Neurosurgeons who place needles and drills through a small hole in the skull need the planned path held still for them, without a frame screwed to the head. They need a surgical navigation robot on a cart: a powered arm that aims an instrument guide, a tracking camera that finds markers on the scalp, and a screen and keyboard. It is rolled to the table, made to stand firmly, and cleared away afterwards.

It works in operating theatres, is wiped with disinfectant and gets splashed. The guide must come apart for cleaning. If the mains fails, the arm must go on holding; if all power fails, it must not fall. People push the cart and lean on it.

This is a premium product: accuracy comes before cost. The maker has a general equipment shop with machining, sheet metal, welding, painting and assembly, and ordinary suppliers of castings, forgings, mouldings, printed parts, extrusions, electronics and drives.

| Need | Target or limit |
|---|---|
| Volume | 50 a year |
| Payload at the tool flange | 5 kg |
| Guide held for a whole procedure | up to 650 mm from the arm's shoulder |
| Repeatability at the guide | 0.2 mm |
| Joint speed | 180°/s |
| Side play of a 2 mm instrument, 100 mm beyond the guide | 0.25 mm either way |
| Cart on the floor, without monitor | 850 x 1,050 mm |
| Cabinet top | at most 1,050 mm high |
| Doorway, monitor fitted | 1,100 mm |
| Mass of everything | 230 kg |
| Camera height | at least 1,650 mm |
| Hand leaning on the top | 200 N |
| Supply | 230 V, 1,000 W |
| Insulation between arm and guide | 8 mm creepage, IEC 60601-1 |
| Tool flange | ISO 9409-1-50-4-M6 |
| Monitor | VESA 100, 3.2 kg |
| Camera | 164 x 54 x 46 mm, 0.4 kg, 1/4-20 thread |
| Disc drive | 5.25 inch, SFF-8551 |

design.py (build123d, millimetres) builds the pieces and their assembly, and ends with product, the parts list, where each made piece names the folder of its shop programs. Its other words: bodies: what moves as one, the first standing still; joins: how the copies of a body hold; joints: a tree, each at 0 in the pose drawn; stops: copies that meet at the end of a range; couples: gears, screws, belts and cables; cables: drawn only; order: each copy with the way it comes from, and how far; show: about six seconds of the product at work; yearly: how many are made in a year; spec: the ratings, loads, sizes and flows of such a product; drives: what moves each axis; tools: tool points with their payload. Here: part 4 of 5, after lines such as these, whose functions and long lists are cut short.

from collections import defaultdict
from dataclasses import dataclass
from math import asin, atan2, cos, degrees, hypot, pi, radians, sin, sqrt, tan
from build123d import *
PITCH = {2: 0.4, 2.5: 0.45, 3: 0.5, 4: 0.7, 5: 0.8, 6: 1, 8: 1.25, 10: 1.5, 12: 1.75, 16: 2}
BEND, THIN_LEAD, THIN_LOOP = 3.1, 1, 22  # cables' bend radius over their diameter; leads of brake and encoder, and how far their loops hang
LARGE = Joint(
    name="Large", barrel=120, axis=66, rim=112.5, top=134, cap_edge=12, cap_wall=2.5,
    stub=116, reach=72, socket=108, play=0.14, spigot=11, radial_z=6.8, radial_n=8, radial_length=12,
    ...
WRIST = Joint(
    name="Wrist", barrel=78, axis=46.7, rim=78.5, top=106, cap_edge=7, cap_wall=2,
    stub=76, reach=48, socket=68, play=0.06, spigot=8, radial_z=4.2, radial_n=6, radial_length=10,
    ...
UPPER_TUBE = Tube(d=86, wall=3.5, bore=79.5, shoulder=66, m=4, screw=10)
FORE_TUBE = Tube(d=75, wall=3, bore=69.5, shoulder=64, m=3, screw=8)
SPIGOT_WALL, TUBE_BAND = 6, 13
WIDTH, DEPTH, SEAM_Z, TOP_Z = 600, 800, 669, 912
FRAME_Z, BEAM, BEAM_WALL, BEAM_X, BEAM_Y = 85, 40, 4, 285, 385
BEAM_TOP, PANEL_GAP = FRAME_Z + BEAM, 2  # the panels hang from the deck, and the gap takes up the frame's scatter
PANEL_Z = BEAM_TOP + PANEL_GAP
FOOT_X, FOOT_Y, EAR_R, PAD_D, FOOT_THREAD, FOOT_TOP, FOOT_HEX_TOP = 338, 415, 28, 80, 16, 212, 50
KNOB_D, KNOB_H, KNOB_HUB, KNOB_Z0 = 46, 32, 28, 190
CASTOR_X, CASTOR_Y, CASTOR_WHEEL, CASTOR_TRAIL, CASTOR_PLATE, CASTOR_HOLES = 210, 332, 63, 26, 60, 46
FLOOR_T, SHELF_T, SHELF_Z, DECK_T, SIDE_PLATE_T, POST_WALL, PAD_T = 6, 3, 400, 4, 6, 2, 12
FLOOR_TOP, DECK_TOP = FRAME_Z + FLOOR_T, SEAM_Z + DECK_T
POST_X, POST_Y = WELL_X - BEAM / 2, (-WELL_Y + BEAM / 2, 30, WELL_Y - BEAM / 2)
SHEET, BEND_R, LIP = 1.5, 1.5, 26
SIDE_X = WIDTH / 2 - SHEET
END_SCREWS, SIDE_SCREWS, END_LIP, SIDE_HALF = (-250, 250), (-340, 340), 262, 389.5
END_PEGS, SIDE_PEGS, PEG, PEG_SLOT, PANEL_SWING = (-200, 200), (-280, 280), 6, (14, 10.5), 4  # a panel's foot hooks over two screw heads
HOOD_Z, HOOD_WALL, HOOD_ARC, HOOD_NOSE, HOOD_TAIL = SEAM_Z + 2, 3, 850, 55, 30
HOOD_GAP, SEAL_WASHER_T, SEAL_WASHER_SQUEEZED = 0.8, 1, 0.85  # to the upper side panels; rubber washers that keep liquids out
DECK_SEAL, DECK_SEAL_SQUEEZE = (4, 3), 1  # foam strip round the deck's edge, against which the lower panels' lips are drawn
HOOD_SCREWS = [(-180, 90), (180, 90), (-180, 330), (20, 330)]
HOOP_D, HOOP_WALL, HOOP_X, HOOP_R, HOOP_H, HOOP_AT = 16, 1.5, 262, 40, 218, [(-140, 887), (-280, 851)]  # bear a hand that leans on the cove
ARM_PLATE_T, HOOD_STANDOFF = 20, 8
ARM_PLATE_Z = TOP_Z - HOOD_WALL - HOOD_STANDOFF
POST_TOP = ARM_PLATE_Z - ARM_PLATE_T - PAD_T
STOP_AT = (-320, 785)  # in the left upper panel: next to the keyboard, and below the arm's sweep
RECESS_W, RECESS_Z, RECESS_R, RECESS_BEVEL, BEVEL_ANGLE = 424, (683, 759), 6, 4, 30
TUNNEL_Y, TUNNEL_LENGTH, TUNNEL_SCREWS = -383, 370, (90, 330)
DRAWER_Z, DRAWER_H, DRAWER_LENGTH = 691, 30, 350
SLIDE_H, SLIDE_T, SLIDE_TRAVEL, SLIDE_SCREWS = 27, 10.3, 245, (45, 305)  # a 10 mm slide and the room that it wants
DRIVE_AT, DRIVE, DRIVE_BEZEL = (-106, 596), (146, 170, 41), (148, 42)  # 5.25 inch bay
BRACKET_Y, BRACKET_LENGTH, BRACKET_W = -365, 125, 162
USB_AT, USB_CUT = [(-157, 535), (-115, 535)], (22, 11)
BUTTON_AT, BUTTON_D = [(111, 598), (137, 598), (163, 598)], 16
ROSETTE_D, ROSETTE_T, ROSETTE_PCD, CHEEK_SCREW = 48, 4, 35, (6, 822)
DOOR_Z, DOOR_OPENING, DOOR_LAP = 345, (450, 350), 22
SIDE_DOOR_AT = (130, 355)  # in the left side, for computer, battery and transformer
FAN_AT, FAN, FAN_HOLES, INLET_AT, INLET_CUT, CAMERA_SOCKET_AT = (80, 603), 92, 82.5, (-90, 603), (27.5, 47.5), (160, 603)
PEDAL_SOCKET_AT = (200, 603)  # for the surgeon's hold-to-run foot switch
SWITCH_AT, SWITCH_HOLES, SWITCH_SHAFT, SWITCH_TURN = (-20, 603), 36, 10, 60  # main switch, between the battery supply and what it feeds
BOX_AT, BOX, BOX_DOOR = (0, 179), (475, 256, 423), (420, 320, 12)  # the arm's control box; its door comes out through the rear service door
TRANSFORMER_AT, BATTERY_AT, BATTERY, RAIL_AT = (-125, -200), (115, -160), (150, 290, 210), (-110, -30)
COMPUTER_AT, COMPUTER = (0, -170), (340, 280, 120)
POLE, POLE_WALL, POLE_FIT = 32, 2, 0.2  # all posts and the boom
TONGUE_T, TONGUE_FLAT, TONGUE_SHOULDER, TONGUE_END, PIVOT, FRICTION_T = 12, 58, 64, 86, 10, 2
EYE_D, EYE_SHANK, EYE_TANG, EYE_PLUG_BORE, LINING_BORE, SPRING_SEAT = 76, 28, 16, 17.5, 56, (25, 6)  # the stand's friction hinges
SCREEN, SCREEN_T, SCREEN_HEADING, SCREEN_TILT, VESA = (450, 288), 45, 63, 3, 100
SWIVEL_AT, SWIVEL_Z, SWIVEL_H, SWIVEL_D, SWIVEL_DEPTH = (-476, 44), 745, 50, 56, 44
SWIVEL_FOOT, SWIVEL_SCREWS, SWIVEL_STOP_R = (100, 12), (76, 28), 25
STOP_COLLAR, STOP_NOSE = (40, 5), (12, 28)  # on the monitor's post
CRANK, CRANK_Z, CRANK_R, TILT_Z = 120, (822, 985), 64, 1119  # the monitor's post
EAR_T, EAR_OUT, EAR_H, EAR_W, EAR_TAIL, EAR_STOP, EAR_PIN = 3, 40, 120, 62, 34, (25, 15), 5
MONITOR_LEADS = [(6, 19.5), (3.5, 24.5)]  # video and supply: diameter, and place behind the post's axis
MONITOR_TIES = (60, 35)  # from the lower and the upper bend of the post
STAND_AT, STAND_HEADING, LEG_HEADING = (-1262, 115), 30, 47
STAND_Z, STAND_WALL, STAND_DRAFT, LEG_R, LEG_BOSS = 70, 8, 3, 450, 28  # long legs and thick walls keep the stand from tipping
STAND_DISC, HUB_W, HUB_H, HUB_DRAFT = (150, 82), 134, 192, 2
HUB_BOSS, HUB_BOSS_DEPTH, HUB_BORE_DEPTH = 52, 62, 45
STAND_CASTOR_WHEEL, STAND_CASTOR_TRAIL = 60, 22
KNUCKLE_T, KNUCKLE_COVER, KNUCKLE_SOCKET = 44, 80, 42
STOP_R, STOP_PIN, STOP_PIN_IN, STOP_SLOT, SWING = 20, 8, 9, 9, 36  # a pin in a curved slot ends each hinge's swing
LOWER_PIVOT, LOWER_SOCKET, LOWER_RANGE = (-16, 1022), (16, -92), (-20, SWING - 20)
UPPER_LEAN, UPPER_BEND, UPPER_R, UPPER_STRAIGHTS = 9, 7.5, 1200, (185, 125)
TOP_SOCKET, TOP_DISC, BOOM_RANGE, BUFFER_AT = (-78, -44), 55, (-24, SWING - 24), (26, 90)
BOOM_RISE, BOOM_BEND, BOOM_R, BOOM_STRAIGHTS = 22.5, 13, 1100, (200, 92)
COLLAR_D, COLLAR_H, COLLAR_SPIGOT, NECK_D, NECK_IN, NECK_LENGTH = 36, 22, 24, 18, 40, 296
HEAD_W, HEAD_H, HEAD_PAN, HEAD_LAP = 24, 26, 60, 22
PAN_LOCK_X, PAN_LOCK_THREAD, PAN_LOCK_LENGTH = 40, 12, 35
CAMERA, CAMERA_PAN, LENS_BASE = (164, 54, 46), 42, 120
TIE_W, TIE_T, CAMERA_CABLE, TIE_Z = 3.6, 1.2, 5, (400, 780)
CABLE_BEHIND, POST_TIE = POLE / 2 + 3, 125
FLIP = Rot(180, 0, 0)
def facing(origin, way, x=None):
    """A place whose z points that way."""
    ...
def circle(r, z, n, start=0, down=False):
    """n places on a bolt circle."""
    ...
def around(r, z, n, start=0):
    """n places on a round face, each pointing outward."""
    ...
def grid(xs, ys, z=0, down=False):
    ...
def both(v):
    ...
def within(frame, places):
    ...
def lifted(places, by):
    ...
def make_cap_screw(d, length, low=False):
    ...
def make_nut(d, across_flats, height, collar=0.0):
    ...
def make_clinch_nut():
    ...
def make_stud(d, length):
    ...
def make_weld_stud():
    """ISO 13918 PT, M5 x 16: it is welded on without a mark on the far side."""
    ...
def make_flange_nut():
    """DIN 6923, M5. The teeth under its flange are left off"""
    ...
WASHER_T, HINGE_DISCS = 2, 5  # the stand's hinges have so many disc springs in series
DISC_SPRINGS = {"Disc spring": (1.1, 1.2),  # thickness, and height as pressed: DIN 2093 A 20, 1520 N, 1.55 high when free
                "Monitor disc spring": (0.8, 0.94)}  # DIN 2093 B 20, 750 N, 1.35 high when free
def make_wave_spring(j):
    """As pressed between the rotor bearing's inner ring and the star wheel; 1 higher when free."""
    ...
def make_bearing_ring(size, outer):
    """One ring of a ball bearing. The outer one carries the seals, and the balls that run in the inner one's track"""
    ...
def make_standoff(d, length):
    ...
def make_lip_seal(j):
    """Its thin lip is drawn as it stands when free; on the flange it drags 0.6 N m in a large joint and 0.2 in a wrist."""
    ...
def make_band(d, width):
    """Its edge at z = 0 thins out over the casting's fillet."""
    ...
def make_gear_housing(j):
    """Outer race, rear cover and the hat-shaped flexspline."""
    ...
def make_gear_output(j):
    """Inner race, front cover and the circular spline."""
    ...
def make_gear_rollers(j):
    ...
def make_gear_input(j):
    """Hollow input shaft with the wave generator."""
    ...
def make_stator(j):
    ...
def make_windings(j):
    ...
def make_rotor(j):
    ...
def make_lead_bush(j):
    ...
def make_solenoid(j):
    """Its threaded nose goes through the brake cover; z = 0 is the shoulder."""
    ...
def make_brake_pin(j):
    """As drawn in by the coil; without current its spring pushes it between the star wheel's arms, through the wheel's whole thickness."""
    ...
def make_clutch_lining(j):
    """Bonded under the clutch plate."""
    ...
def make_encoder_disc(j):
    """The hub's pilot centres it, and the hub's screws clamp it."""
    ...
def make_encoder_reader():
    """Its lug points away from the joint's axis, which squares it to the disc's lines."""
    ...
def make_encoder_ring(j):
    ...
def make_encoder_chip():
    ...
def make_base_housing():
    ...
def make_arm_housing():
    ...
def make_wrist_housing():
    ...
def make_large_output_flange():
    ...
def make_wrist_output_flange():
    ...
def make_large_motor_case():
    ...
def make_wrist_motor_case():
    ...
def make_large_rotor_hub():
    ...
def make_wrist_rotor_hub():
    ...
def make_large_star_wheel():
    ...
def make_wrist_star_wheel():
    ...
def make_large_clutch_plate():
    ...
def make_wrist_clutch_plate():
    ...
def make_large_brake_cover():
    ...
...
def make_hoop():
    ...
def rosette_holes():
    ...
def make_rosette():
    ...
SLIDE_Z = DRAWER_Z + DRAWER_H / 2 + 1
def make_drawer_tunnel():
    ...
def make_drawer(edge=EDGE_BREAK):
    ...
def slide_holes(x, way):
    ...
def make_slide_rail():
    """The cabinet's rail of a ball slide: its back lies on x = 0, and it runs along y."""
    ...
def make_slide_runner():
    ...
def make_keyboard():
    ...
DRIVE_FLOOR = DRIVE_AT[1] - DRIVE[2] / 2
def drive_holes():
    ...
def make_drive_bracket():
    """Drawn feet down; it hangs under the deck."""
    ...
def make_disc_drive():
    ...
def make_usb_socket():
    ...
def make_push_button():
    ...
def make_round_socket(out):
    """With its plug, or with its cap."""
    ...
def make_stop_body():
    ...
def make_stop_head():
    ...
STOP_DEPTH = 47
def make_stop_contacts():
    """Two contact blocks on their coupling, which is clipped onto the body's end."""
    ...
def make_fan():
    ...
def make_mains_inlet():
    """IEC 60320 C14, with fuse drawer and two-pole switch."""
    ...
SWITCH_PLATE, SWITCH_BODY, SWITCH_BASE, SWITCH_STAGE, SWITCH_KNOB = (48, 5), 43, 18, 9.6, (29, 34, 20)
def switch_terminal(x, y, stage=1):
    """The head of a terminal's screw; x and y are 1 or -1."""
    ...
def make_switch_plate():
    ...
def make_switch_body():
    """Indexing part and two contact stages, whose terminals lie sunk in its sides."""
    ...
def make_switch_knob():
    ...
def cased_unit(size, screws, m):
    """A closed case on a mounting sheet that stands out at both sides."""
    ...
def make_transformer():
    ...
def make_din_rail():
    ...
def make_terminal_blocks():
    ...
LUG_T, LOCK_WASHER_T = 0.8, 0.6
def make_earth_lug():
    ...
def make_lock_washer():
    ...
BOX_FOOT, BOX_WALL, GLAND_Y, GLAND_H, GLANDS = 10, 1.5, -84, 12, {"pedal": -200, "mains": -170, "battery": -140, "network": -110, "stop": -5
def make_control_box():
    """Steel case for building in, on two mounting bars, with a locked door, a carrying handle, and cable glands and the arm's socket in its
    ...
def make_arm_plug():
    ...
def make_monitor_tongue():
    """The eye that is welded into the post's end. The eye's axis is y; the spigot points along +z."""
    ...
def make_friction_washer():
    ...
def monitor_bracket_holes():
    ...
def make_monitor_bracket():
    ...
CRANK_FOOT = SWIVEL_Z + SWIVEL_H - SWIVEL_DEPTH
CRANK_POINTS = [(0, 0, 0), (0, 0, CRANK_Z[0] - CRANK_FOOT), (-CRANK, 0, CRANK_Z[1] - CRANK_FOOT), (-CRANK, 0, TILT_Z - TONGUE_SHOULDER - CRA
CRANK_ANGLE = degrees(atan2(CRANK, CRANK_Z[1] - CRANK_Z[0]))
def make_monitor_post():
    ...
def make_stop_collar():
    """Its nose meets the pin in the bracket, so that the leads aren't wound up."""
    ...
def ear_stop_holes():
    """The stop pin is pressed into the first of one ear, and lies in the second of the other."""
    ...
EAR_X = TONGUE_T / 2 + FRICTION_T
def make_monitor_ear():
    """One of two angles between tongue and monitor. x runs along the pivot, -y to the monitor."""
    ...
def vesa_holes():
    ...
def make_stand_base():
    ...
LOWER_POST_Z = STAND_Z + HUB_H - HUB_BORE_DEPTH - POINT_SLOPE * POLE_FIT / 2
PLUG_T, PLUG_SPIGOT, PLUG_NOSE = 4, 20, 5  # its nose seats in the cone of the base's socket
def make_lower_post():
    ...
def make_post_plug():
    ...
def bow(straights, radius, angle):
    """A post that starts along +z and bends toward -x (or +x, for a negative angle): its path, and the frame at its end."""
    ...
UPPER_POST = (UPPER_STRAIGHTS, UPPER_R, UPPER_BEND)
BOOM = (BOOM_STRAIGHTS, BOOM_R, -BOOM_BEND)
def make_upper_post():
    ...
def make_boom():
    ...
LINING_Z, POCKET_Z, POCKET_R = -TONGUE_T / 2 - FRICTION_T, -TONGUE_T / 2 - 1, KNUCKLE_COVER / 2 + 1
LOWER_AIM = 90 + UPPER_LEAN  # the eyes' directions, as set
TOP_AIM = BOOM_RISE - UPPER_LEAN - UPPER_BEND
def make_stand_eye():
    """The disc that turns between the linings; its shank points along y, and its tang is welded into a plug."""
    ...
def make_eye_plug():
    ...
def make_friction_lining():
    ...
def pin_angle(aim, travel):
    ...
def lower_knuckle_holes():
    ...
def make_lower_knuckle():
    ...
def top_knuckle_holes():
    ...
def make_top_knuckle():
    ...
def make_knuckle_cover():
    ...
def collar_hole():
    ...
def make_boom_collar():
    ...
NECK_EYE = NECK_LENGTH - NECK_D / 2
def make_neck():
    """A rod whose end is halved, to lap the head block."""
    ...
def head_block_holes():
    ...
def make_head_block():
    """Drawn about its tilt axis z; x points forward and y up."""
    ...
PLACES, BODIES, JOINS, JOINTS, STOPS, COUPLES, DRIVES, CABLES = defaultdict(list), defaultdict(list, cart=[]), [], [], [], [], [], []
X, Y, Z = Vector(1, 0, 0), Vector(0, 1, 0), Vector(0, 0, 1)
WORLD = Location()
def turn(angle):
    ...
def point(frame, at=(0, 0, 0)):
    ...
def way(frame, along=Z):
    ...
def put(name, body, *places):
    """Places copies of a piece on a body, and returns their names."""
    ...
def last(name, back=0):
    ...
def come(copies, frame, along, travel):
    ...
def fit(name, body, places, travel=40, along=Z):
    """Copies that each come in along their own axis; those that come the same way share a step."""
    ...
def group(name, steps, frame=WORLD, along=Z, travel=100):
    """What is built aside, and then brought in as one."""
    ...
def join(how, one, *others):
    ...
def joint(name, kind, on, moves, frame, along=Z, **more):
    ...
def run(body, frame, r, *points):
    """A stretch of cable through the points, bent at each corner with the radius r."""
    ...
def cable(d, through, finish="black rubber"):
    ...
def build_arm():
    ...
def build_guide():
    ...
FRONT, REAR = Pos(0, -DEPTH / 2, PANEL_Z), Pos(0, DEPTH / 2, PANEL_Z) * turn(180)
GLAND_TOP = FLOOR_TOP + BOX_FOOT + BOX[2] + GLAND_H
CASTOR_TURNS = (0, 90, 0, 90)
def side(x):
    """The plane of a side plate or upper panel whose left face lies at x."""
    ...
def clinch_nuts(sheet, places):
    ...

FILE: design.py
def build_frame():
    mid = FRAME_Z + BEAM / 2
    posts = lambda ys, top: grid(both(POST_X), ys, (FLOOR_TOP + top) / 2)
    shelf = fit("Shelf", "cart", Pos(0, 0, SHELF_Z)) + clinch_nuts("Shelf-1", [Pos(0, 0, SHELF_Z - SHELF_T) * p * FLIP for p in shelf_holes().places])
    steps = (fit("Floor plate", "cart", Pos(0, 0, FRAME_Z)) + fit("Side beam", "cart", [facing((x, 0, mid), Y, -X) for x in both(BEAM_X)], 50, Y)
             + fit("Cross beam", "cart", [facing((0, y, mid), X, Y) for y in both(BEAM_Y)], 50, Y)
             + fit("Corner block", "cart", [Rot(*r) * Pos(BEAM_X, BEAM_Y, 0) * Pos(0, 0, mid * (-1 if r[0] + r[1] else 1)) for r in ((0, 0, 180), (0, 180, 0), (180, 0, 0), (0, 0, 0))], 50, X)
             + fit("Short post", "cart", posts(POST_Y[:1], SEAM_Z)) + fit("Tall post", "cart", posts(POST_Y[1:], POST_TOP))
             + group("shelf", shelf, WORLD, Z, 500) + fit("Deck", "cart", Pos(0, 0, SEAM_Z), 250)
             + fit("Post pad", "cart", grid(both(POST_X), POST_Y[1:], POST_TOP)) + fit("Side plate", "cart", [side(-SIDE_X), side(DECK_X)], 50, Y)
             + fit("Hoop", "cart", [Pos(-HOOP_X, y, z - HOOP_H) for y, z in HOOP_AT], 60))
    for k in range(4):
        join("weld", f"Corner block-{k + 1}", f"Side beam-{k // 2 + 1}", f"Cross beam-{k % 2 + 1}")
        join("weld", f"Tall post-{k + 1}", "Floor plate-1", "Deck-1", f"Post pad-{k + 1}")
    for k in (1, 2):
        join("weld", "Floor plate-1", f"Side beam-{k}", f"Cross beam-{k}", f"Short post-{k}")
        join("weld", "Shelf-1", f"Short post-{k}", f"Tall post-{2 * k - 1}")
        join("weld", "Deck-1", f"Short post-{k}", f"Side plate-{k}", f"Hoop-{k}")
    return steps


def build_running_gear():
    steps = []
    for k, (place, swivel) in enumerate(zip(CASTOR_PLACES, CASTOR_TURNS), 1):
        plate, fork, wheel = Pos(0, 0, FRAME_Z) * place, f"castor {k} fork", f"castor {k} wheel"
        axle = plate * turn(swivel) * castor_axle(CASTOR_WHEEL, CASTOR_TRAIL, FRAME_Z)
        steps += [come(put("Castor plate", "cart", plate) + put("Castor fork", fork, plate * turn(swivel)) + put("Castor wheel", wheel, axle), WORLD, -Z, 30)]
        steps += fit("Button screw M6x10", "cart", [plate * screw * Pos(0, 0, -2.5) * FLIP for screw in CASTOR_SCREWS], FRAME_Z + 10)
        joint(f"castor {k} swivel", "hinge", "cart", fork, plate)
        joint(wheel, "hinge", fork, wheel, axle)
    for k, foot in enumerate(grid(both(FOOT_X), both(FOOT_Y)), 1):
        body, knob = f"foot {k}", foot * Pos(0, 0, KNOB_Z0) * turn(90 if foot.position.Y > 0 else -90)
        steps += [come(put("Levelling foot", body, foot) + put("Foot pad", body, foot), WORLD, -Z, 140)]
        steps += fit("Foot knob", body, knob) + fit("Set screw M5x6", body, within(knob, foot_knob_holes()[1].places), 15)
        travel = [360 * mm / PITCH[FOOT_THREAD] for mm in (BEAM_TOP - KNOB_Z0, FRAME_Z - FOOT_HEX_TOP)]  # down, it jacks the cart off its castors
        joint(body, "screw", "cart", body, foot, pitch=PITCH[FOOT_THREAD], range=travel)
    return steps


LEFT, RIGHT = (Pos(s * WIDTH / 2, 0, PANEL_Z) * turn(90 * s) for s in both(1))
REAR_DOOR, LEFT_DOOR = REAR * on_panel(0, DOOR_Z), LEFT * on_panel(*SIDE_DOOR_AT)
# Each sheet's earth stud: its place on the sheet's far face, the sheet's thickness, and how many lugs it takes
EARTHS = {"Deck-1": (Pos(*EARTH_AT, DECK_TOP) * FLIP * turn(180), DECK_T, 2),
          "Front panel-1": (FRONT * under_lip(FRONT_EARTH_X), SHEET, 1),
          "Left panel-1": (LEFT * under_lip(SIDE_EARTH_X), SHEET, 1),
          "Right panel-1": (RIGHT * under_lip(SIDE_EARTH_X), SHEET, 1),
          "Rear panel-1": (REAR * on_panel(*PANEL_EARTH_AT) * FLIP * turn(90), SHEET, 2),
          "Service door-1": (LEFT_DOOR * Pos(*DOOR_EARTH_AT, SHEET) * FLIP * turn(90), SHEET, 1),
          "Service door-2": (REAR_DOOR * Pos(*DOOR_EARTH_AT, SHEET) * FLIP * turn(-90), SHEET, 1)}
PLATE_LUG = Pos(*PLATE_EARTH_AT, ARM_PLATE_Z - ARM_PLATE_T - LOCK_WASHER_T) * FLIP * turn(180)


def lug_place(sheet, k=0):
    place, t, _ = EARTHS[sheet]
    return place * Pos(0, 0, t + LOCK_WASHER_T + k * LUG_T) * turn(180 * k)


def earth_stud(sheet):
    """The toothed washer bites into the bare sheet."""
    place, t, lugs = EARTHS[sheet]
    steps = fit("Earth stud", "cart", place, 15, -Z) + fit("Earth lock washer", "cart", place * Pos(0, 0, t), 15)
    for k in range(lugs):
        steps += fit("Earth lug", "cart", lug_place(sheet, k), 15)
    join("press", sheet, last("Earth stud"))
    return steps + fit("Earth nut", "cart", lug_place(sheet, lugs), 15)


def build_electrics():
    box, floor = Pos(*BOX_AT, FLOOR_TOP), lambda at: Pos(*at, FLOOR_TOP)
    computer, drive, bracket = Pos(*COMPUTER_AT, SHELF_Z + SHELF_T), Pos(DRIVE_AT[0], -DEPTH / 2, DRIVE_FLOOR), Pos(DRIVE_AT[0], BRACKET_Y, SEAM_Z) * Rot(0, 180, 0)
    lifted_in = lambda copies, out: [{"put": copies, "path": [[0, 0, BEAM + 10], out]}]
    screws = within(box, lifted(BOX_SCREWS, BOX_FOOT))
    bay = fit("Drive bracket", "cart", bracket) + fit("Disc drive", "cart", drive, 220, -Y) + fit("Button screw M3x6", "cart", within(drive, lifted(drive_holes().places, SHEET)))
    join("snap", "DIN rail-1", "Terminal blocks-1")
    return (lifted_in(put("Control box", "cart", box), [600, 0, 0])
            + lifted_in(put("Cap screw M6x16", "cart", *screws[:2]), [-80, 0, 0]) + lifted_in(put("Cap screw M6x16", "cart", *screws[2:]), [80, 0, 0])
            + [{"group": "terminals", "steps": fit("DIN rail", "cart", floor(RAIL_AT)) + fit("Terminal blocks", "cart", floor(RAIL_AT), 20)}]
            + lifted_in(["@terminals"], [0, -450, 0]) + lifted_in(put("Button screw M5x8", "cart", *within(floor(RAIL_AT), lifted(RAIL_SCREWS, 1))), [0, -450, 0])
            + lifted_in(put("Transformer", "cart", floor(TRANSFORMER_AT)), [0, -350, 0]) + fit("Cap screw M8x100", "cart", floor(TRANSFORMER_AT) * Pos(0, 0, 84), 110)
            + fit("Lock nut M8", "cart", Pos(*TRANSFORMER_AT, FRAME_Z) * FLIP, 20)
            + lifted_in(put("Battery supply", "cart", floor(BATTERY_AT)), [0, -450, 0]) + fit("Button screw M5x8", "cart", within(floor(BATTERY_AT), lifted(BATTERY_SCREWS, 2)))
            + fit("Computer", "cart", computer, 420, -Y) + fit("Button screw M4x8", "cart", within(computer, lifted(COMPUTER_SCREWS, 2)))
            + group("drive bay", bay, WORLD, -Y, 200) + fit("Button screw M4x6", "cart", within(bracket, lifted(BRACKET_FEET, SHEET)), 15)
            + earth_stud("Deck-1"))


def build_drawer():
    tunnel, tray = Pos(0, TUNNEL_Y, DECK_TOP), Pos(0, TUNNEL_Y, DRAWER_Z)
    rails = [Pos(-RECESS_W / 2, TUNNEL_Y, SLIDE_Z), Pos(RECESS_W / 2, TUNNEL_Y, SLIDE_Z) * Rot(0, 180, 0)]
    steps = fit("Drawer", "drawer", tray)
    for rail in rails:
        steps += [come(put("Slide rail", "cart", rail) + put("Slide runner", "drawer", rail), rail, -X, 20)]
        steps += fit("Button screw M4x6", "drawer", within(rail, lifted(slide_holes(SLIDE_T, 1).places, SHEET)), 15)
    steps += fit("Keyboard", "drawer", tray * Pos(0, 130, SHEET)) + fit("Drawer tunnel", "cart", tunnel, 100)
    steps += fit("Button screw M4x6", "cart", [rail * p for rail in rails for p in lifted(slide_holes(0, -1).places, SHEET)], 15)
    join("rests", "Keyboard-1", "Drawer-1")
    joint("drawer", "slide", "cart", "drawer", tray, -Y, range=[0, SLIDE_TRAVEL], holds_by=["Slide runner-1", "Slide rail-1"])  # the slides' own detents keep it shut
    STOPS.extend({"joint": "drawer", "at": at, "between": ["Slide runner-1", "Slide rail-1"]} for at in (0, SLIDE_TRAVEL))
    return group("keyboard drawer", steps, WORLD, -Y, TUNNEL_LENGTH + 50) + fit("Button screw M4x6", "cart", within(tunnel, lifted(TUNNEL_FEET, SHEET)), 15)


def behind(places):
    """On the inside of a panel, pointing inward."""
    return [place * Pos(0, 0, -SHEET) * FLIP for place in places]


def panel_nuts(sheet, place, screws):
    return clinch_nuts(sheet, within(place, panel_nut_places(screws)))


def hook_on(name, steps, place, pegs):
    """A panel's foot is set over its pegs, and its head is swung in under the deck."""
    swing = {"at": point(place, (0, LIP, 0)), "axis": way(place, X), "angle": PANEL_SWING}
    screws = fit("Cap screw M6x16", "cart", within(place, grid(pegs, [DEPTH / 2 - BEAM_Y], -PANEL_GAP)), 25)
    return screws + [{"group": name, "steps": steps}, {"put": [f"@{name}"], "turn": swing, "path": [[0, 0, 8], way(place, -60 * Y)]}]


def hang_door(place, along):
    door = fit("Service door", "cart", place)
    return group(f"door {len(PLACES['Service door'])}", door + earth_stud(last("Service door")), WORLD, along, 40) + fit("Button screw M4x6", "cart", within(place, lifted(DOOR_SCREWS, SHEET)))


SWITCH_PLACE = REAR * on_panel(*SWITCH_AT)


def main_switch():
    steps = (fit("Main switch body", "cart", SWITCH_PLACE, 20, -Z)
             + [come(put("Main switch plate", "cart", SWITCH_PLACE) + put("Main switch knob", "main switch", SWITCH_PLACE * turn(-SWITCH_TURN)), SWITCH_PLACE, Z, 20)]
             + fit("Button screw M4x10", "cart", within(SWITCH_PLACE, lifted(SWITCH_SCREWS, SWITCH_PLATE[1] / 2)), 20))
    joint("main switch", "hinge", "cart", "main switch", SWITCH_PLACE, range=[0, SWITCH_TURN], holds_by=["Main switch body-1", "Main switch knob-1"])  # by its own detent
    return steps


def build_panels():
    buttons, fan = [FRONT * on_panel(*at) for at in BUTTON_AT], REAR * on_panel(*FAN_AT)
    inlet, camera, pedal = (REAR * on_panel(*at) for at in (INLET_AT, CAMERA_SOCKET_AT, PEDAL_SOCKET_AT))
    front = (fit("Front panel", "cart", FRONT) + panel_nuts("Front panel-1", FRONT, END_SCREWS) + earth_stud("Front panel-1")
             + fit("USB socket", "cart", [FRONT * on_panel(*at) for at in USB_AT]) + fit("Push button", "cart", buttons[:2]) + fit("Start button", "cart", buttons[2])
             + fit("Panel nut", "cart", behind(buttons)))
    left = (fit("Left panel", "cart", LEFT) + panel_nuts("Left panel-1", LEFT, SIDE_SCREWS) + clinch_nuts("Left panel-1", behind(within(LEFT_DOOR, DOOR_SCREWS)))
            + earth_stud("Left panel-1"))
    right = fit("Right panel", "cart", RIGHT) + panel_nuts("Right panel-1", RIGHT, SIDE_SCREWS) + earth_stud("Right panel-1")
    rear = (fit("Rear panel", "cart", REAR) + panel_nuts("Rear panel-1", REAR, END_SCREWS) + clinch_nuts("Rear panel-1", behind(within(REAR_DOOR, DOOR_SCREWS)))
            + earth_stud("Rear panel-1") + fit("Fan", "cart", fan * Pos(0, 0, -SHEET), along=-Z) + fit("Button screw M4x8", "cart", within(fan, FAN_SCREWS))
            + fit("Mains inlet", "cart", inlet) + fit("Sunk screw M3x10", "cart", within(inlet, lifted(INLET_SCREWS, 3))) + fit("Nut M3", "cart", behind(within(inlet, INLET_SCREWS)))
            + fit("Camera socket", "cart", camera) + fit("Pedal socket", "cart", pedal) + fit("Panel nut", "cart", behind([camera, pedal])) + main_switch())
    seal = put("Deck seal", "cart", Pos(0, 0, SEAM_Z - DECK_SEAL_SQUEEZE))
    join("glue", "Deck-1", *seal)
    join("snap", "Front panel-1", "USB socket-1", "USB socket-2")
    return ([{"put": seal, "in_place": "wound"}]
            + hook_on("front", front, FRONT, END_PEGS) + hook_on("left", left, LEFT, SIDE_PEGS) + hook_on("right", right, RIGHT, SIDE_PEGS) + hook_on("rear", rear, REAR, END_PEGS)
            + fit("Button screw M4x8", "cart", lifted(PANEL_SCREWS, DECK_TOP), 15) + hang_door(LEFT_DOOR, -X) + hang_door(REAR_DOOR, Y))


def build_top():
    screws = within(Pos(0, 0, HOOD_Z), hood_holes().places)
    plate = (fit("Arm plate", "cart", Pos(0, 0, ARM_PLATE_Z)) + fit("Earth lock washer", "cart", PLATE_LUG * Pos(0, 0, -LOCK_WASHER_T), 15)
             + fit("Earth lug", "cart", PLATE_LUG, 15) + fit("Button screw M5x12", "cart", PLATE_LUG * Pos(0, 0, LUG_T), 20))
    hood = Pos(0, 0, HOOD_Z)
    cover = (fit("Top cover", "cart", hood) + fit("Drawer surround", "cart", hood * RECESS_FACE * Pos(0, 0, -HOOD_WALL), 20, -Z)
             + fit("Left shoulder seal", "cart", hood, HOOD_H, -Z) + fit("Right shoulder seal", "cart", hood, HOOD_H, -Z))
    join("glue", "Top cover-1", "Drawer surround-1", "Left shoulder seal-1", "Right shoulder seal-1")
    return (group("arm plate", plate, WORLD, Z, 40) + fit("Cap screw M8x20", "cart", grid(both(POST_X), POST_Y[1:], ARM_PLATE_Z - 9))
            + fit("Cover standoff", "cart", [Pos(*at, ARM_PLATE_Z) for at in HOOD_SCREWS]) + group("top cover", cover, WORLD, Z, 260)
            + fit("Sealing washer", "cart", screws) + fit("Button screw M4x8", "cart", lifted(screws, SEAL_WASHER_SQUEEZED)))


STOP_PLACE, GLAND_PLACE = (side(-WIDTH / 2) * Pos(at) * FLIP for at in (STOP_AT, MONITOR_CABLE_AT))


def left_panel_fittings():
    stop = STOP_PLACE * Pos(0, 0, SEAL_WASHER_T)
    steps = (fit("Stop button gasket", "cart", STOP_PLACE) + [come(put("Stop button body", "cart", stop) + put("Stop button head", "stop button", stop), stop, Z, 50)]
             + fit("Stop button nut", "cart", behind([STOP_PLACE]), 50) + fit("Stop button contacts", "cart", stop, 20, -Z)
             + fit("Cable gland", "cart", GLAND_PLACE, 20) + fit("Gland nut", "cart", behind([GLAND_PLACE]), 20))
    joint("stop button", "slide", "cart", "stop button", stop, range=[-5, 0], holds_by=["Stop button body-1", "Stop button head-1"])
    return steps


def build_upper_panels():
    """They go on after the arm, whose screws are reached through their openings; the right one's nuts are reached through the left opening."""
    studs = [side(SIDE_X) * Pos(at) * FLIP for at in PANEL_STUDS]
    right = fit("Right upper panel", "cart", side(SIDE_X)) + fit("Weld stud", "cart", studs, 20)
    left = fit("Left upper panel", "cart", side(-WIDTH / 2)) + left_panel_fittings()
    join("weld", "Right upper panel-1", *[last("Weld stud", k) for k in range(len(studs))])
    steps = []
    for name, panel, face, out in (("Right", right, side(WIDTH / 2), WORLD), ("Left", left, side(-WIDTH / 2), FLIP)):
        steps += group(f"{name.lower()} upper panel", panel, face * out, Z, 70) + fit("Button screw M6x8", "cart", [face * p * out for p in upper_panel_screws(name == "Left")])
        for nut, (y, z) in zip(lifted(studs, SIDE_PLATE_T), PANEL_STUDS * (name == "Right")):
            steps += [{"put": put("Flange nut M5", "cart", nut), "path": [[-20, 0, 0], [0, sum(SIDE_OPENING[:2]) / 2 - y, SIDE_OPENING[2] + 80 - z], [-WIDTH, 0, 0]]}]
        ends = [face * end * out for end in HANDLE_ENDS]
        handle = fit("Rosette", "cart", ends) + fit("Handle", "cart", ends[0] * Pos(0, 0, ROSETTE_T))
        steps += group(f"{name.lower()} handle", handle, ends[0], Z, 30) + fit("Sunk screw M4x10", "cart", [end * p for end in ends for p in rosette_holes().places], 15)
        join("weld", last("Handle"), last("Rosette"), last("Rosette", 1))
    return steps


# ---------------------------------------------------------------- monitor and stand
SWIVEL = Pos(*SWIVEL_AT, CRANK_FOOT) * turn(SCREEN_HEADING)
TILT = SWIVEL * Pos(-CRANK, 0, TILT_Z - CRANK_FOOT)
SCREEN_PLACE = TILT * Rot(-SCREEN_TILT, 0, 0)
SCREEN_RANGE, HEAD_RANGE, HEAD_TILT = (-5, 19.6), (-120, 96), 0
STAND = Pos(STAND_AT) * turn(STAND_HEADING)
UPRIGHT = facing((0, 0, 0), -Y, X)  # a knuckle, stood into the stand's plane
LOWER_HINGE = STAND * Pos(LOWER_PIVOT[0], 0, LOWER_PIVOT[1])
POST_PLACE = LOWER_HINGE * Rot(0, -UPPER_LEAN, 0)
TOP_HINGE = POST_PLACE * Pos(0, 0, TONGUE_SHOULDER) * bow(*UPPER_POST)[1] * Pos(-TOP_SOCKET[0], 0, -TOP_SOCKET[1] - KNUCKLE_SOCKET)
BOOM_PLACE = TOP_HINGE * Rot(0, 90 - TOP_AIM, 0)
BOOM_END = BOOM_PLACE * Pos(0, 0, TONGUE_SHOULDER) * bow(*BOOM)[1]
NECK = BOOM_END * Pos(0, 0, COLLAR_H - NECK_IN)
HEAD = NECK * facing((0, 0, NECK_EYE), -Y, Z) * turn(HEAD_TILT)
CAMERA_PLACE = HEAD * facing((HEAD_PAN, HEAD_H / 2, 0), Y, X) * turn(CAMERA_PAN)


def sprung_nut(body, place, spring, count=1):
    """Washer, disc springs that face each other in turn, and lock nut."""
    high, steps = DISC_SPRINGS[spring][1], fit("Washer M10", body, place, 30)
    for k in range(count):
        steps += fit(spring, body, place * Pos(0, 0, WASHER_T + (k + k % 2) * high) * Rot(180 * k, 0, 0), 30, -Z if k % 2 else Z)
    return steps + fit("Lock nut M10", body, place * Pos(0, 0, WASHER_T + count * high), 30)


def tie_cable(name, tube, body, places):
    ties = put(name, body, *places)
    join("tie", tube, *ties)
    return [{"put": ties, "in_place": "tied"}]


MONITOR_TIE_PLACES = [Pos(CRANK_POINTS[1]) * Rot(0, -CRANK_ANGLE, 0) * Pos(0, 0, MONITOR_TIES[0]), Pos(CRANK_POINTS[2]) * Pos(0, 0, MONITOR_TIES[1])]

def build_monitor():
    bracket, across = Pos(*SWIVEL_AT, SWIVEL_Z), lambda x: SCREEN_PLACE * facing((x, 0, 0), X if x > 0 else -X)
    back = SCREEN_PLACE * Pos(0, -EAR_OUT, 0)
    post = (fit("Monitor post", "monitor post", SWIVEL) + fit("Monitor tongue", "monitor post", TILT * facing((0, 0, 0), -Z, Y), along=-Z)
            + fit("Stop collar", "monitor post", SWIVEL * Pos(0, 0, SWIVEL_DEPTH + 0.5), 60, -Z))
    screen = (fit("Monitor", "monitor", back) + fit("Monitor ear", "monitor", [SCREEN_PLACE, SCREEN_PLACE * Rot(0, 180, 0)], along=Y)
              + fit("Button screw M4x10", "monitor", within(back, lifted(vesa_holes().places, EAR_T))))
    steps = (fit("Monitor bracket", "cart", bracket, along=-X) + fit("Cap screw M6x20", "cart", within(bracket, monitor_bracket_holes()[0].places), 25)
             + fit("Swivel stop pin", "cart", within(bracket, lifted(monitor_bracket_holes()[2].places, -10)))
             + group("monitor post", post, WORLD, Z, 60) + fit("Thumb screw M6x16", "cart", within(bracket, around(POLE / 2 + 16, SWIVEL_H / 2, 1, 180)))
             + fit("Friction washer", "monitor", [across(x) for x in both(TONGUE_T / 2)]) + group("screen", screen, SCREEN_PLACE, -Y, 100)
             + fit("Cap screw M10x40", "monitor", across(EAR_X + EAR_T), 50) + sprung_nut("monitor", across(-EAR_X - EAR_T), "Monitor disc spring")
             + fit("Tilt stop pin", "monitor", SCREEN_PLACE * ear_stop_holes()[0].places[0] * FLIP, 25)
             + tie_cable("Monitor tie", "Monitor post-1", "monitor post", within(SWIVEL, MONITOR_TIE_PLACES)))
    join("weld", "Monitor post-1", "Monitor tongue-1", "Stop collar-1")
    join("press", "Monitor ear-1", "Tilt stop pin-1")
    join("press", "Monitor bracket-1", "Swivel stop pin-1")
    swivel = [a - SCREEN_HEADING for a in both(180 - degrees(asin((STOP_NOSE[0] + STOP_PIN) / 2 / SWIVEL_STOP_R)))]
    STOPS.extend({"joint": "monitor swivel", "at": at, "between": ["Stop collar-1", "Swivel stop pin-1"]} for at in swivel)
    joint("monitor swivel", "hinge", "cart", "monitor post", SWIVEL, range=swivel, lifts_off=True, holds_by=["Thumb screw M6x16-1", "Monitor post-1"])
    STOPS.extend({"joint": "monitor tilt", "at": a - SCREEN_TILT, "between": [stop, "Monitor tongue-1"]} for a, stop in zip(SCREEN_RANGE, ("Monitor ear-1", "Tilt stop pin-1")))
    joint("monitor tilt", "hinge", "monitor post", "monitor", TILT, -X, range=[a - SCREEN_TILT for a in SCREEN_RANGE], holds_by=["Friction washer-1", "Monitor tongue-1"])
    return steps


def friction_hinge(name, on, moves, hinge, knuckle_name, holes, aim, arm, travel):
    """An eye between two linings, which the disc springs press with 1520 N over 1.75 mm: it holds 25 N m, where the weight asks 17 at most.

    It is set at the works and is never eased; it is moved against its friction, with one hand on the loop handle.
    """
    flat = hinge * UPRIGHT
    cover = flat * turn(pin_angle(aim, travel))
    steps = fit("Stop pin", on, within(flat, lifted(holes[1].places, -STOP_PIN_IN))) + fit("Friction lining", on, flat * Pos(0, 0, LINING_Z)) + group(moves, arm, flat, Z, 60)
    lid = fit(f"{knuckle_name} cover", on, cover * Pos(0, 0, -LINING_Z)) + fit("Friction lining", on, flat * Pos(0, 0, TONGUE_T / 2), 10, -Z)
    lid += fit("Sunk screw M10x60", on, flat * Pos(0, 0, KNUCKLE_T / 2), 70)
    steps += group(f"{name} cover", lid, flat, Z, 70) + sprung_nut(on, flat * Pos(0, 0, SPRING_SEAT[1] - KNUCKLE_T / 2) * FLIP, "Disc spring", HINGE_DISCS)
    join("press", last(knuckle_name), last("Stop pin"))
    join("glue", last(knuckle_name), last("Friction lining", 1))
    join("glue", last(f"{knuckle_name} cover"), last("Friction lining"), last("Sunk screw M10x60"))
    joint(name, "hinge", on, moves, flat, range=list(travel), holds_by=[last("Friction lining"), last("Stand eye")])
    STOPS.extend({"joint": name, "at": at, "between": [last("Stand eye"), last("Stop pin")]} for at in travel)
    return steps


def eyed_tube(name, body, place):
    steps = fit("Stand eye", body, place * UPRIGHT * Pos(0, 0, -TONGUE_T / 2)) + fit("Eye plug", body, place) + fit(name, body, place * Pos(0, 0, TONGUE_SHOULDER))
    join("weld", last("Eye plug"), last("Stand eye"), last(name))
    return steps


def bow_ties(place, shape, first):
    """On a bowed tube's straights: so far along the first, and next to the bow on the second."""
    start = place * Pos(0, 0, TONGUE_SHOULDER)
    return [start * Pos(0, 0, first - TIE_W / 2), start * bow(*shape)[1] * Pos(0, 0, TIE_W / 2 - shape[0][1])]


def build_stand():
    base = Pos(*STAND_AT, STAND_Z) * turn(LEG_HEADING)  # the stand rolls on its own, though it is listed with the cart's body
    steps = fit("Stand base", "cart", base)
    for k, stem in enumerate(within(base, circle(LEG_R, 0, 4)), 1):
        hood, wheels, axle = f"stand castor {k} hood", f"stand castor {k} wheels", stem * castor_axle(STAND_CASTOR_WHEEL, STAND_CASTOR_TRAIL, STAND_Z)
        steps += [come(put("Stand castor stem", "cart", stem) + put("Stand castor hood", hood, stem) + put("Stand castor wheels", wheels, axle), WORLD, -Z, 30)]
        joint(f"stand castor {k} swivel", "hinge", "cart", hood, stem)
        joint(wheels, "hinge", hood, wheels, axle)
    foot, lower, top = STAND * Pos(0, 0, LOWER_POST_Z), LOWER_HINGE * UPRIGHT, TOP_HINGE * UPRIGHT
    steps += group("lower post", fit("Post plug", "cart", foot) + fit("Lower post", "cart", foot * Pos(0, 0, PLUG_T)), WORLD, Z, 60)
    steps += fit("Cap screw M10x40", "cart", base * Pos(0, 0, HUB_H - HUB_BOSS_DEPTH) * FLIP, 50)
    steps += fit("Lower knuckle", "cart", lower, 60, Y) + fit("Set screw M6x6", "cart", within(lower, lower_knuckle_holes()[2].places))
    post = eyed_tube("Upper post", "upper post", POST_PLACE)
    steps += friction_hinge("stand lean", "cart", "upper post", LOWER_HINGE, "Lower knuckle", lower_knuckle_holes(), LOWER_AIM, post, LOWER_RANGE)
    steps += fit("Top knuckle", "upper post", top, 60, Y) + fit("Set screw M6x6", "upper post", within(top, top_knuckle_holes()[2].places))
    steps += fit("Buffer", "upper post", within(top, top_knuckle_holes()[3].places))
    boom = eyed_tube("Boom", "boom", BOOM_PLACE) + fit("Boom collar", "boom", BOOM_END)
    steps += friction_hinge("boom lift", "upper post", "boom", TOP_HINGE, "Top knuckle", top_knuckle_holes(), TOP_AIM, boom, BOOM_RANGE)
    camera = fit("Camera", "camera", CAMERA_PLACE) + fit("Lens", "camera", [CAMERA_PLACE * facing((x, -CAMERA[1] / 2, CAMERA[2] / 2), -Y) for x in both(LENS_BASE / 2)])
    steps += (fit("Neck", "boom", NECK, 60) + fit("Set screw M6x8", "boom", within(BOOM_END, lifted(collar_hole().places, -1)))
              + fit("Head washer", "boom", HEAD) + fit("Head block", "camera", HEAD) + fit("Thumb screw M6x20", "boom", HEAD * Pos(0, 0, HEAD_W / 2))
              + group("camera", camera, CAMERA_PLACE, Z, 30) + fit("Camera screw", "camera", within(HEAD, head_block_holes()[1].places))
              + fit("Thumb screw M5x35", "camera", HEAD * facing((PAN_LOCK_X, HEAD_H / 2 - PAN_LOCK_LENGTH, 0), -Y), 45))
    join("weld", "Lower post-1", "Post plug-1")
    join("weld", "Boom-1", "Boom collar-1")
    steps += (tie_cable("Cable tie", "Lower post-1", "cart", [STAND * Pos(0, 0, z) for z in TIE_Z])
              + tie_cable("Cable tie", "Upper post-1", "upper post", bow_ties(POST_PLACE, UPPER_POST, POST_TIE))
              + tie_cable("Cable tie", "Boom-1", "boom", bow_ties(BOOM_PLACE, BOOM, BOOM_STRAIGHTS[0])))
    # The camera also pans about its screw, and a thumb screw under it locks it; that is no joint here
    joint("camera tilt", "hinge", "boom", "camera", HEAD, range=list(HEAD_RANGE), holds_by=["Head washer-1", "Head block-1"])
    return steps


def wire_cart():
    lay = lambda d, *points, finish="black rubber": cable(d, run("cart", WORLD, BEND * d, *points), finish)
    gland = lambda name, z=GLAND_TOP: (GLANDS[name], BOX_AT[1] + GLAND_Y, z)
    inlet, back, top, rail = (-INLET_AT[0], DEPTH / 2 - 28, INLET_AT[1]), COMPUTER_AT[1] + COMPUTER[1] / 2, SHELF_Z + SHELF_T + COMPUTER[2], (RAIL_AT[1], FLOOR_TOP + 46)
    toroid, chase, front = (TRANSFORMER_AT[1] + 50, FLOOR_TOP + 84), 30, -DEPTH / 2
    lay(8, inlet, (inlet[0], chase, inlet[2]), (0, chase, inlet[2]), (0, chase, 240), (0, toroid[0], 240), (-140, toroid[0], 240), (-140, *toroid))
    earth = lambda *points: lay(3, *points, finish="green rubber")
    lug_tail = lambda lug: [point(lug, (0, y, 2)) for y in (16, 30)]
    tail = lambda sheet, k=0: lug_tail(lug_place(sheet, k))
    x, y, z = inlet
    earth((x - 8, y, z - 13), (x - 8, 40, z - 13), (14, 40, z - 13), (14, 40, 175), (-114, 40, 175), (-114, rail[0], 175), (-114, *rail))
    end, out = tail("Deck-1")
    earth((x + 8, y, z + 15), (x + 8, 300, z + 15), (out[0], 300, z + 15), (out[0], 300, out[2]), end)
    (start, off), (end, out) = tail("Deck-1", 1), lug_tail(PLATE_LUG)
    earth(start, (off[0], out[1], off[2]), (out[0], out[1], off[2]), out, end)
    end, out = tail("Rear panel-1")
    earth((x + 8, y, z - 13), (x + 8, 335, z - 13), (out[0], 335, (z - 13 + out[2]) / 2), out, end)
    (start, off), (end, out) = tail("Rear panel-1", 1), tail("Service door-2")
    earth(start, off, (off[0], 365, off[2] - 50), (out[0] + 20, 365, out[2] + 30), out, end)
    for sheet, x, *by in (("Left panel-1", -165, (-240, 0, 160), (-165, 0, 160)), ("Service door-1", -156, (-230, -60, 195)),
                          ("Right panel-1", -80, (240, 0, 160), (-80, 0, 160)), ("Front panel-1", -72, (10, -340, 160), (10, -70, 160), (-72, -70, 160))):
        earth(*tail(sheet), *by, (x, rail[0], by[-1][2]), (x, *rail))
    lay(8, (-97, *toroid), (-97, toroid[0], 210), (-97, rail[0], 210), (-97, *rail))
    lay(8, (-63, *rail), (-63, rail[0], 190), (BATTERY_AT[0] - BATTERY[0] / 2, rail[0], 190))
    outlets = BATTERY_AT[1] + BATTERY[1] / 2
    terminal = lambda x, y, out: [point(SWITCH_PLACE * switch_terminal(x, y), (0, 0, z)) for z in (0, out)]
    end, out = terminal(-1, 1, 30)
    lay(8, end, out, (out[0], 12, out[2]), (out[0], 12, 275), (out[0], outlets, 275))  # the battery supply's output
    end, out = terminal(-1, -1, 13)
    lay(4, end, out, (out[0], 140, out[2]), (out[0], 12, out[2] - 15), (out[0], 12, 215), (out[0], outlets, 215))  # and its remote switch
    end, out = terminal(1, -1, 26)
    lay(8, end, out, (out[0], 270, out[2]), (GLANDS["mains"], 200, out[2]), gland("mains", out[2]), gland("mains"))
    end, out = terminal(1, 1, 22)
    lay(6, end, out, (out[0], 12, out[2]), (out[0], 12, 460), (out[0], back, 460))
    lay(4, (BATTERY_AT[0], outlets, 250), (BATTERY_AT[0], chase, 250), (BATTERY_AT[0], chase, 460), (BATTERY_AT[0], back, 460))  # USB
    lay(4, (95, outlets, 290), (95, 21, 290), (-131, 21, 290), (-131, 21, 570), gland("battery", 570), gland("battery"))  # alarm contact
    lay(5, (-60, back, 500), (-60, chase, 500), (-60, chase, 575), gland("network", 575), gland("network"))
    lay(5, point(STOP_PLACE, (0, 0, SEAL_WASHER_T - STOP_DEPTH)), (-170, *STOP_AT), (-170, 70, STOP_AT[1]), (-170, 70, 625), gland("stop", 625), gland("stop"))
    lay(4, (-PEDAL_SOCKET_AT[0], DEPTH / 2 - 16, PEDAL_SOCKET_AT[1]), gland("pedal", PEDAL_SOCKET_AT[1]), gland("pedal"))
    lay(3, (-FAN_AT[0], DEPTH / 2 - SHEET - 25, FAN_AT[1]), (-FAN_AT[0], 345, FAN_AT[1]), gland("fan", FAN_AT[1]), gland("fan"))
    lay(5, (-CAMERA_SOCKET_AT[0], DEPTH / 2 - 16, CAMERA_SOCKET_AT[1]), (-CAMERA_SOCKET_AT[0], 355, CAMERA_SOCKET_AT[1]), (-130, 330, 635), (40, 300, 635), (40, 10, 635), (40, 10, 490), (40, back, 490))
    lay(5, (DRIVE_AT[0], front + DRIVE[1], DRIVE_AT[1]), (DRIVE_AT[0], -180, DRIVE_AT[1]), (DRIVE_AT[0], -180, top))
    for x, z in BUTTON_AT:
        lay(4, (x, front + 28, z), (x, -280, z), (x, -280, top))
    for x, z in USB_AT:
        lay(4, (x, front + 26, z), (x, -340, z), (x, -340, 480), (x, back - COMPUTER[1], 480))
    (y, z), low_tie, over = MONITOR_CABLE_AT, MONITOR_TIE_PLACES[0].position, CRANK_POINTS[-1][2]
    for (d, apart), up, x, socket in zip(MONITOR_LEADS, GLAND_LEAD_Z, (-100, -85), (80, 95)):  # they hang in a loop that lets the post swivel
        behind_post = Pos(0, apart, 0)
        cable(d, run("cart", WORLD, 40, (x, back, 470), (x, 25, 470), (x, 25, z + up), (x, y, z + up), (-365 - up, y, z + up), (-400, y, 600 - up), (-530 - up, 130, 600 - up), (-500, 95, 740))
              + run("monitor post", SWIVEL * behind_post, CRANK_R, low_tie, CRANK_POINTS[2], (-CRANK, 0, over - 25))
              + run("monitor post", SWIVEL * behind_post, 19, (-CRANK, 0, over - 20), (-CRANK, 0, over), (socket - CRANK - 35, 0, over))
              + run("monitor", SCREEN_PLACE, 19, (socket, apart, -22), (socket, apart, 0), (socket, -EAR_OUT, 0)))
    plug, clear, past_nut = (-CAMERA_SOCKET_AT[0], DEPTH / 2 + 24, CAMERA_SOCKET_AT[1]), KNUCKLE_T / 2 + 22, (LOWER_PIVOT[0] + 22, 30)
    along = lambda body, frame, shape: [[body, point(frame, Vector(p) + (0, CABLE_BEHIND, TONGUE_SHOULDER)), way(frame * Rot(0, -a, 0))]
                                        for p, a in zip(bow(*shape)[0], (0, 0, shape[2] / 2, shape[2]))][1:]
    cable(CAMERA_CABLE, run("cart", WORLD, 40, plug, (plug[0], 470, plug[2]), (plug[0], 500, 3), (-500, 600, 3), (*point(STAND, (130, 330, 0))[:2], 3))
          + run("cart", STAND, 40, (80, 260, 60), (0, 130, 280), (0, CABLE_BEHIND, 340), (0, CABLE_BEHIND, 820), (*past_nut, 930), (*past_nut, LOWER_PIVOT[1]))
          + [["upper post", point(POST_PLACE, (0, CABLE_BEHIND, TONGUE_SHOULDER + POST_TIE - 10)), way(POST_PLACE)]]
          + along("upper post", POST_PLACE, UPPER_POST) + [["upper post", point(TOP_HINGE, (-20, clear, -10)), way(TOP_HINGE, Vector(1, 0, 0.6).normalized())]]
          + along("boom", BOOM_PLACE, BOOM) + run("boom", NECK, 20, (0, 25, 20), (0, 13, 80), (0, 13, NECK_EYE - 70), (0, 30, NECK_EYE - 20))
          + [["camera", point(CAMERA_PLACE, (0, CAMERA[1] / 2, CAMERA[2] / 2)), way(CAMERA_PLACE, -Y)]], "white rubber")


ORDER = (build_frame() + build_running_gear() + build_electrics() + build_drawer() + build_panels() + build_top()
         + build_arm() + build_upper_panels() + build_guide() + build_monitor() + build_stand())
wire_cart()


def copies(name, piece):
    return [place * piece for place in PLACES[name]]


if __name__ == "__main__":
    assembly = Compound(children=[
        *copies("Shelf", make_shelf()),  # Shelf
        *copies("Floor plate", make_floor_plate()),  # Floor plate
        *copies("Side beam", make_side_beam()),  # Side beam
        *copies("Cross beam", make_cross_beam()),  # Cross beam
        *copies("Corner block", make_corner_block()),  # Corner block
        *copies("Short post", make_short_post()),  # Short post
        *copies("Tall post", make_tall_post()),  # Tall post
        *copies("Deck", make_deck()),  # Deck
        *copies("Post pad", make_post_pad()),  # Post pad
        *copies("Side plate", make_side_plate()),  # Side plate
        *copies("Hoop", make_hoop()),  # Hoop
        *copies("Foot knob", make_foot_knob()),  # Foot knob
        *copies("Drive bracket", make_drive_bracket()),  # Drive bracket
        *copies("Drawer", make_drawer()),  # Drawer
        *copies("Drawer tunnel", make_drawer_tunnel()),  # Drawer tunnel
        *copies("Front panel", make_front_panel()),  # Front panel
        *copies("Left panel", make_left_panel()),  # Left panel
        *copies("Right panel", make_right_panel()),  # Right panel
        *copies("Rear panel", make_rear_panel()),  # Rear panel
        *copies("Service door", make_service_door()),  # Service door
        *copies("Top cover", make_top_cover()),  # Top cover
        *copies("Arm plate", make_arm_plate()),  # Arm plate
        *copies("Left upper panel", make_left_upper_panel()),  # Left upper panel
        *copies("Rosette", make_rosette()),  # Rosette
        *copies("Handle", make_handle()),  # Handle
        *copies("Right upper panel", make_right_upper_panel()),  # Right upper panel
        *copies("Tool flange", make_tool_flange()),  # Tool flange
        *copies("Large motor case", make_large_motor_case()),  # Large motor case
        *copies("Large brake cover", make_large_brake_cover()),  # Large brake cover
        *copies("Large rotor hub", make_large_rotor_hub()),  # Large rotor hub
        *copies("Large star wheel", make_large_star_wheel()),  # Large star wheel
        *copies("Large clutch plate", make_large_clutch_plate()),  # Large clutch plate
        *copies("Large output flange", make_large_output_flange()),  # Large output flange
        *copies("Large cable tube", make_large_cable_tube()),  # Large cable tube
        *copies("Large driver board", make_large_driver_board()),  # Large driver board
        *copies("Base housing", make_base_housing()),  # Base housing
        *copies("Large gasket", make_large_gasket()),  # Large gasket
        *copies("Large cap", make_large_cap()),  # Large cap
        *copies("Arm housing", make_arm_housing()),  # Arm housing
        *copies("Upper arm tube", make_upper_arm_tube()),  # Upper arm tube
        *copies("Elbow", make_elbow()),  # Elbow
        *copies("Forearm tube", make_forearm_tube()),  # Forearm tube
        *copies("Forearm ring", make_forearm_ring()),  # Forearm ring
        *copies("Wrist motor case", make_wrist_motor_case()),  # Wrist motor case
        *copies("Wrist brake cover", make_wrist_brake_cover()),  # Wrist brake cover
        *copies("Wrist rotor hub", make_wrist_rotor_hub()),  # Wrist rotor hub
        *copies("Wrist star wheel", make_wrist_star_wheel()),  # Wrist star wheel
        *copies("Wrist clutch plate", make_wrist_clutch_plate()),  # Wrist clutch plate
        *copies("Wrist output flange", make_wrist_output_flange()),  # Wrist output flange
        *copies("Wrist cable tube", make_wrist_cable_tube()),  # Wrist cable tube
        *copies("Wrist driver board", make_wrist_driver_board()),  # Wrist driver board
        *copies("Wrist housing", make_wrist_housing()),  # Wrist housing
        *copies("Wrist gasket", make_wrist_gasket()),  # Wrist gasket
        *copies("Wrist cap", make_wrist_cap()),  # Wrist cap
        *copies("Arm base", make_arm_base()),  # Arm base
        *copies("Guide sleeve", make_guide_sleeve()),  # Guide sleeve
        *copies("Guide bush", make_guide_bush()),  # Guide bush
        *copies("Tool adapter", make_tool_adapter()),  # Tool adapter
        *copies("Guide holder", make_guide_holder()),  # Guide holder
        *copies("Guide nut", make_guide_nut()),  # Guide nut
        *copies("Monitor post", make_monitor_post()),  # Monitor post
        *copies("Monitor tongue", make_monitor_tongue()),  # Monitor tongue
        *copies("Stop collar", make_stop_collar()),  # Stop collar
        *copies("Monitor ear", make_monitor_ear()),  # Monitor ear
        *copies("Monitor bracket", make_monitor_bracket()),  # Monitor bracket
        *copies("Friction washer", make_friction_washer()),  # Friction washer
        *copies("Stand base", make_stand_base()),  # Stand base
        *copies("Post plug", make_post_plug()),  # Post plug
        *copies("Lower post", make_lower_post()),  # Lower post
        *copies("Lower knuckle", make_lower_knuckle()),  # Lower knuckle
        *copies("Stand eye", make_stand_eye()),  # Stand eye
        *copies("Eye plug", make_eye_plug()),  # Eye plug
        *copies("Upper post", make_upper_post()),  # Upper post
        *copies("Friction lining", make_friction_lining()),  # Friction lining
        *copies("Lower knuckle cover", make_knuckle_cover()),  # Lower knuckle cover
        *copies("Top knuckle", make_top_knuckle()),  # Top knuckle
        *copies("Boom", make_boom()),  # Boom
        *copies("Boom collar", make_boom_collar()),  # Boom collar
        *copies("Top knuckle cover", make_knuckle_cover()),  # Top knuckle cover
        *copies("Neck", make_neck()),  # Neck
        *copies("Head block", make_head_block()),  # Head block
        *copies("Tool insulator", make_tool_insulator()),  # Tool insulator
        *copies("Insulating bush", make_insulating_bush()),  # Insulating bush
        *copies("Drawer surround", make_drawer_surround()),  # Drawer surround
        *copies("Clinch nut", make_clinch_nut()),  # Clinch nut
        *copies("Castor plate", make_castor_plate()),  # Castor plate
        *copies("Castor fork", make_castor_fork()),  # Castor fork
        *copies("Castor wheel", make_castor_wheel()),  # Castor wheel
        *copies("Levelling foot", make_levelling_foot()),  # Levelling foot
        *copies("Foot pad", make_foot_pad()),  # Foot pad
        *copies("Disc drive", make_disc_drive()),  # Disc drive
        *copies("Control box", make_control_box()),  # Control box
        *copies("Arm plug", make_arm_plug()),  # Arm plug
        *copies("DIN rail", make_din_rail()),  # DIN rail
        *copies("Terminal blocks", make_terminal_blocks()),  # Terminal blocks
        *copies("Transformer", make_transformer()),  # Transformer
        *copies("Lock nut M8", make_nut(8, 13, 6.8, 2.4)),  # Lock nut M8
        *copies("Battery supply", cased_unit(BATTERY, BATTERY_SCREWS, 5)),  # Battery supply
        *copies("Computer", cased_unit(COMPUTER, COMPUTER_SCREWS, 4)),  # Computer
        *copies("Earth stud", make_stud(5, 12)),  # Earth stud
        *copies("Earth lock washer", make_lock_washer()),  # Earth lock washer
        *copies("Earth lug", make_earth_lug()),  # Earth lug
        *copies("Earth nut", make_nut(5, 8, 4.7)),  # Earth nut
        *copies("Slide rail", make_slide_rail()),  # Slide rail
        *copies("Slide runner", make_slide_runner()),  # Slide runner
        *copies("Keyboard", make_keyboard()),  # Keyboard
        *copies("USB socket", make_usb_socket()),  # USB socket
        *copies("Push button", make_push_button()),  # Push button
        *copies("Start button", make_push_button()),  # Start button
        *copies("Panel nut", make_nut(BUTTON_D, 19, 3)),  # Panel nut
        *copies("Fan", make_fan()),  # Fan
        *copies("Mains inlet", make_mains_inlet()),  # Mains inlet
        *copies("Main switch plate", make_switch_plate()),  # Main switch plate
        *copies("Main switch body", make_switch_body()),  # Main switch body
        *copies("Main switch knob", make_switch_knob()),  # Main switch knob
        *copies("Deck seal", make_deck_seal()),  # Deck seal
        *copies("Left shoulder seal", make_shoulder_seal(-1)),  # Left shoulder seal
        *copies("Right shoulder seal", make_shoulder_seal(1)),  # Right shoulder seal
        *copies("Weld stud", make_weld_stud()),  # Weld stud
        *copies("Flange nut M5", make_flange_nut()),  # Flange nut M5
        *copies("Nut M3", make_nut(3, 5.5, 2.4)),  # Nut M3
        *copies("Camera socket", make_round_socket(24)),  # Camera socket
        *copies("Pedal socket", make_round_socket(9)),  # Pedal socket
        *copies("Stop button gasket", make_seal_washer(22.2, 30)),  # Stop button gasket
        *copies("Stop button body", make_stop_body()),  # Stop button body
        *copies("Stop button head", make_stop_head()),  # Stop button head
        *copies("Stop button nut", make_nut(22, 27, 6)),  # Stop button nut
        *copies("Stop button contacts", make_stop_contacts()),  # Stop button contacts
        *copies("Cover standoff", make_standoff(4, HOOD_STANDOFF)),  # Cover standoff
        *copies("Sealing washer", make_seal_washer(4.2, 11)),  # Sealing washer
        *copies("Cable gland", make_cable_gland()),  # Cable gland
        *copies("Gland nut", make_nut(GLAND, 32, 6)),  # Gland nut
        *copies("Tool supply", make_tool_supply()),  # Tool supply
        *copies("Tool socket", make_tool_socket()),  # Tool socket
        *copies("Large gear housing", make_gear_housing(LARGE)),  # Large gear housing
        *copies("Large gear output", make_gear_output(LARGE)),  # Large gear output
        *copies("Large gear rollers", make_gear_rollers(LARGE)),  # Large gear rollers
        *copies("Large gear input", make_gear_input(LARGE)),  # Large gear input
        *copies("Large rotor bearing outer", make_bearing_ring(LARGE.rotor_bearing, outer=True)),  # Large rotor bearing outer
        *copies("Large rotor bearing inner", make_bearing_ring(LARGE.rotor_bearing, outer=False)),  # Large rotor bearing inner
        *copies("Large stator", make_stator(LARGE)),  # Large stator
        *copies("Large windings", make_windings(LARGE)),  # Large windings
        *copies("Large lead bush", make_lead_bush(LARGE)),  # Large lead bush
        *copies("Large tube bearing outer", make_bearing_ring(LARGE.tube_bearing, outer=True)),  # Large tube bearing outer
        *copies("Large tube bearing inner", make_bearing_ring(LARGE.tube_bearing, outer=False)),  # Large tube bearing inner
        *copies("Large brake solenoid", make_solenoid(LARGE)),  # Large brake solenoid
        *copies("Large brake pin", make_brake_pin(LARGE)),  # Large brake pin
        *copies("Large clutch lining", make_clutch_lining(LARGE)),  # Large clutch lining
        *copies("Encoder reader", make_encoder_reader()),  # Encoder reader
        *copies("Large rotor", make_rotor(LARGE)),  # Large rotor
        *copies("Large wave spring", make_wave_spring(LARGE)),  # Large wave spring
        *copies("Low head screw M3x40", make_cap_screw(3, 40, low=True)),  # Low head screw M3x40
        *copies("Large encoder disc", make_encoder_disc(LARGE)),  # Large encoder disc
        *copies("Large seal", make_lip_seal(LARGE)),  # Large seal
        *copies("Encoder chip", make_encoder_chip()),  # Encoder chip
        *copies("Large encoder ring", make_encoder_ring(LARGE)),  # Large encoder ring
        *copies("Large standoff", make_standoff(LARGE.small_m, LARGE.standoff)),  # Large standoff
        *copies("Large band", make_band(LARGE.stub, LARGE.band)),  # Large band
        *copies("Upper arm band", make_band(UPPER_TUBE.d, TUBE_BAND)),  # Upper arm band
        *copies("Forearm band", make_band(FORE_TUBE.d, TUBE_BAND)),  # Forearm band
        *copies("Wrist gear housing", make_gear_housing(WRIST)),  # Wrist gear housing
        *copies("Wrist gear output", make_gear_output(WRIST)),  # Wrist gear output
        *copies("Wrist gear rollers", make_gear_rollers(WRIST)),  # Wrist gear rollers
        *copies("Wrist gear input", make_gear_input(WRIST)),  # Wrist gear input
        *copies("Wrist rotor bearing outer", make_bearing_ring(WRIST.rotor_bearing, outer=True)),  # Wrist rotor bearing outer
        *copies("Wrist rotor bearing inner", make_bearing_ring(WRIST.rotor_bearing, outer=False)),  # Wrist rotor bearing inner
        *copies("Wrist stator", make_stator(WRIST)),  # Wrist stator
        *copies("Wrist windings", make_windings(WRIST)),  # Wrist windings
        *copies("Wrist lead bush", make_lead_bush(WRIST)),  # Wrist lead bush
        *copies("Wrist tube bearing outer", make_bearing_ring(WRIST.tube_bearing, outer=True)),  # Wrist tube bearing outer
        *copies("Wrist tube bearing inner", make_bearing_ring(WRIST.tube_bearing, outer=False)),  # Wrist tube bearing inner
        *copies("Wrist brake solenoid", make_solenoid(WRIST)),  # Wrist brake solenoid
        *copies("Wrist brake pin", make_brake_pin(WRIST)),  # Wrist brake pin

        *copies("Wrist clutch lining", make_clutch_lining(WRIST)),  # Wrist clutch lining
        *copies("Wrist rotor", make_rotor(WRIST)),  # Wrist rotor
        *copies("Wrist wave spring", make_wave_spring(WRIST)),  # Wrist wave spring
        *copies("Wrist encoder disc", make_encoder_disc(WRIST)),  # Wrist encoder disc
        *copies("Wrist seal", make_lip_seal(WRIST)),  # Wrist seal
        *copies("Wrist encoder ring", make_encoder_ring(WRIST)),  # Wrist encoder ring
        *copies("Wrist standoff", make_standoff(WRIST.small_m, WRIST.standoff)),  # Wrist standoff
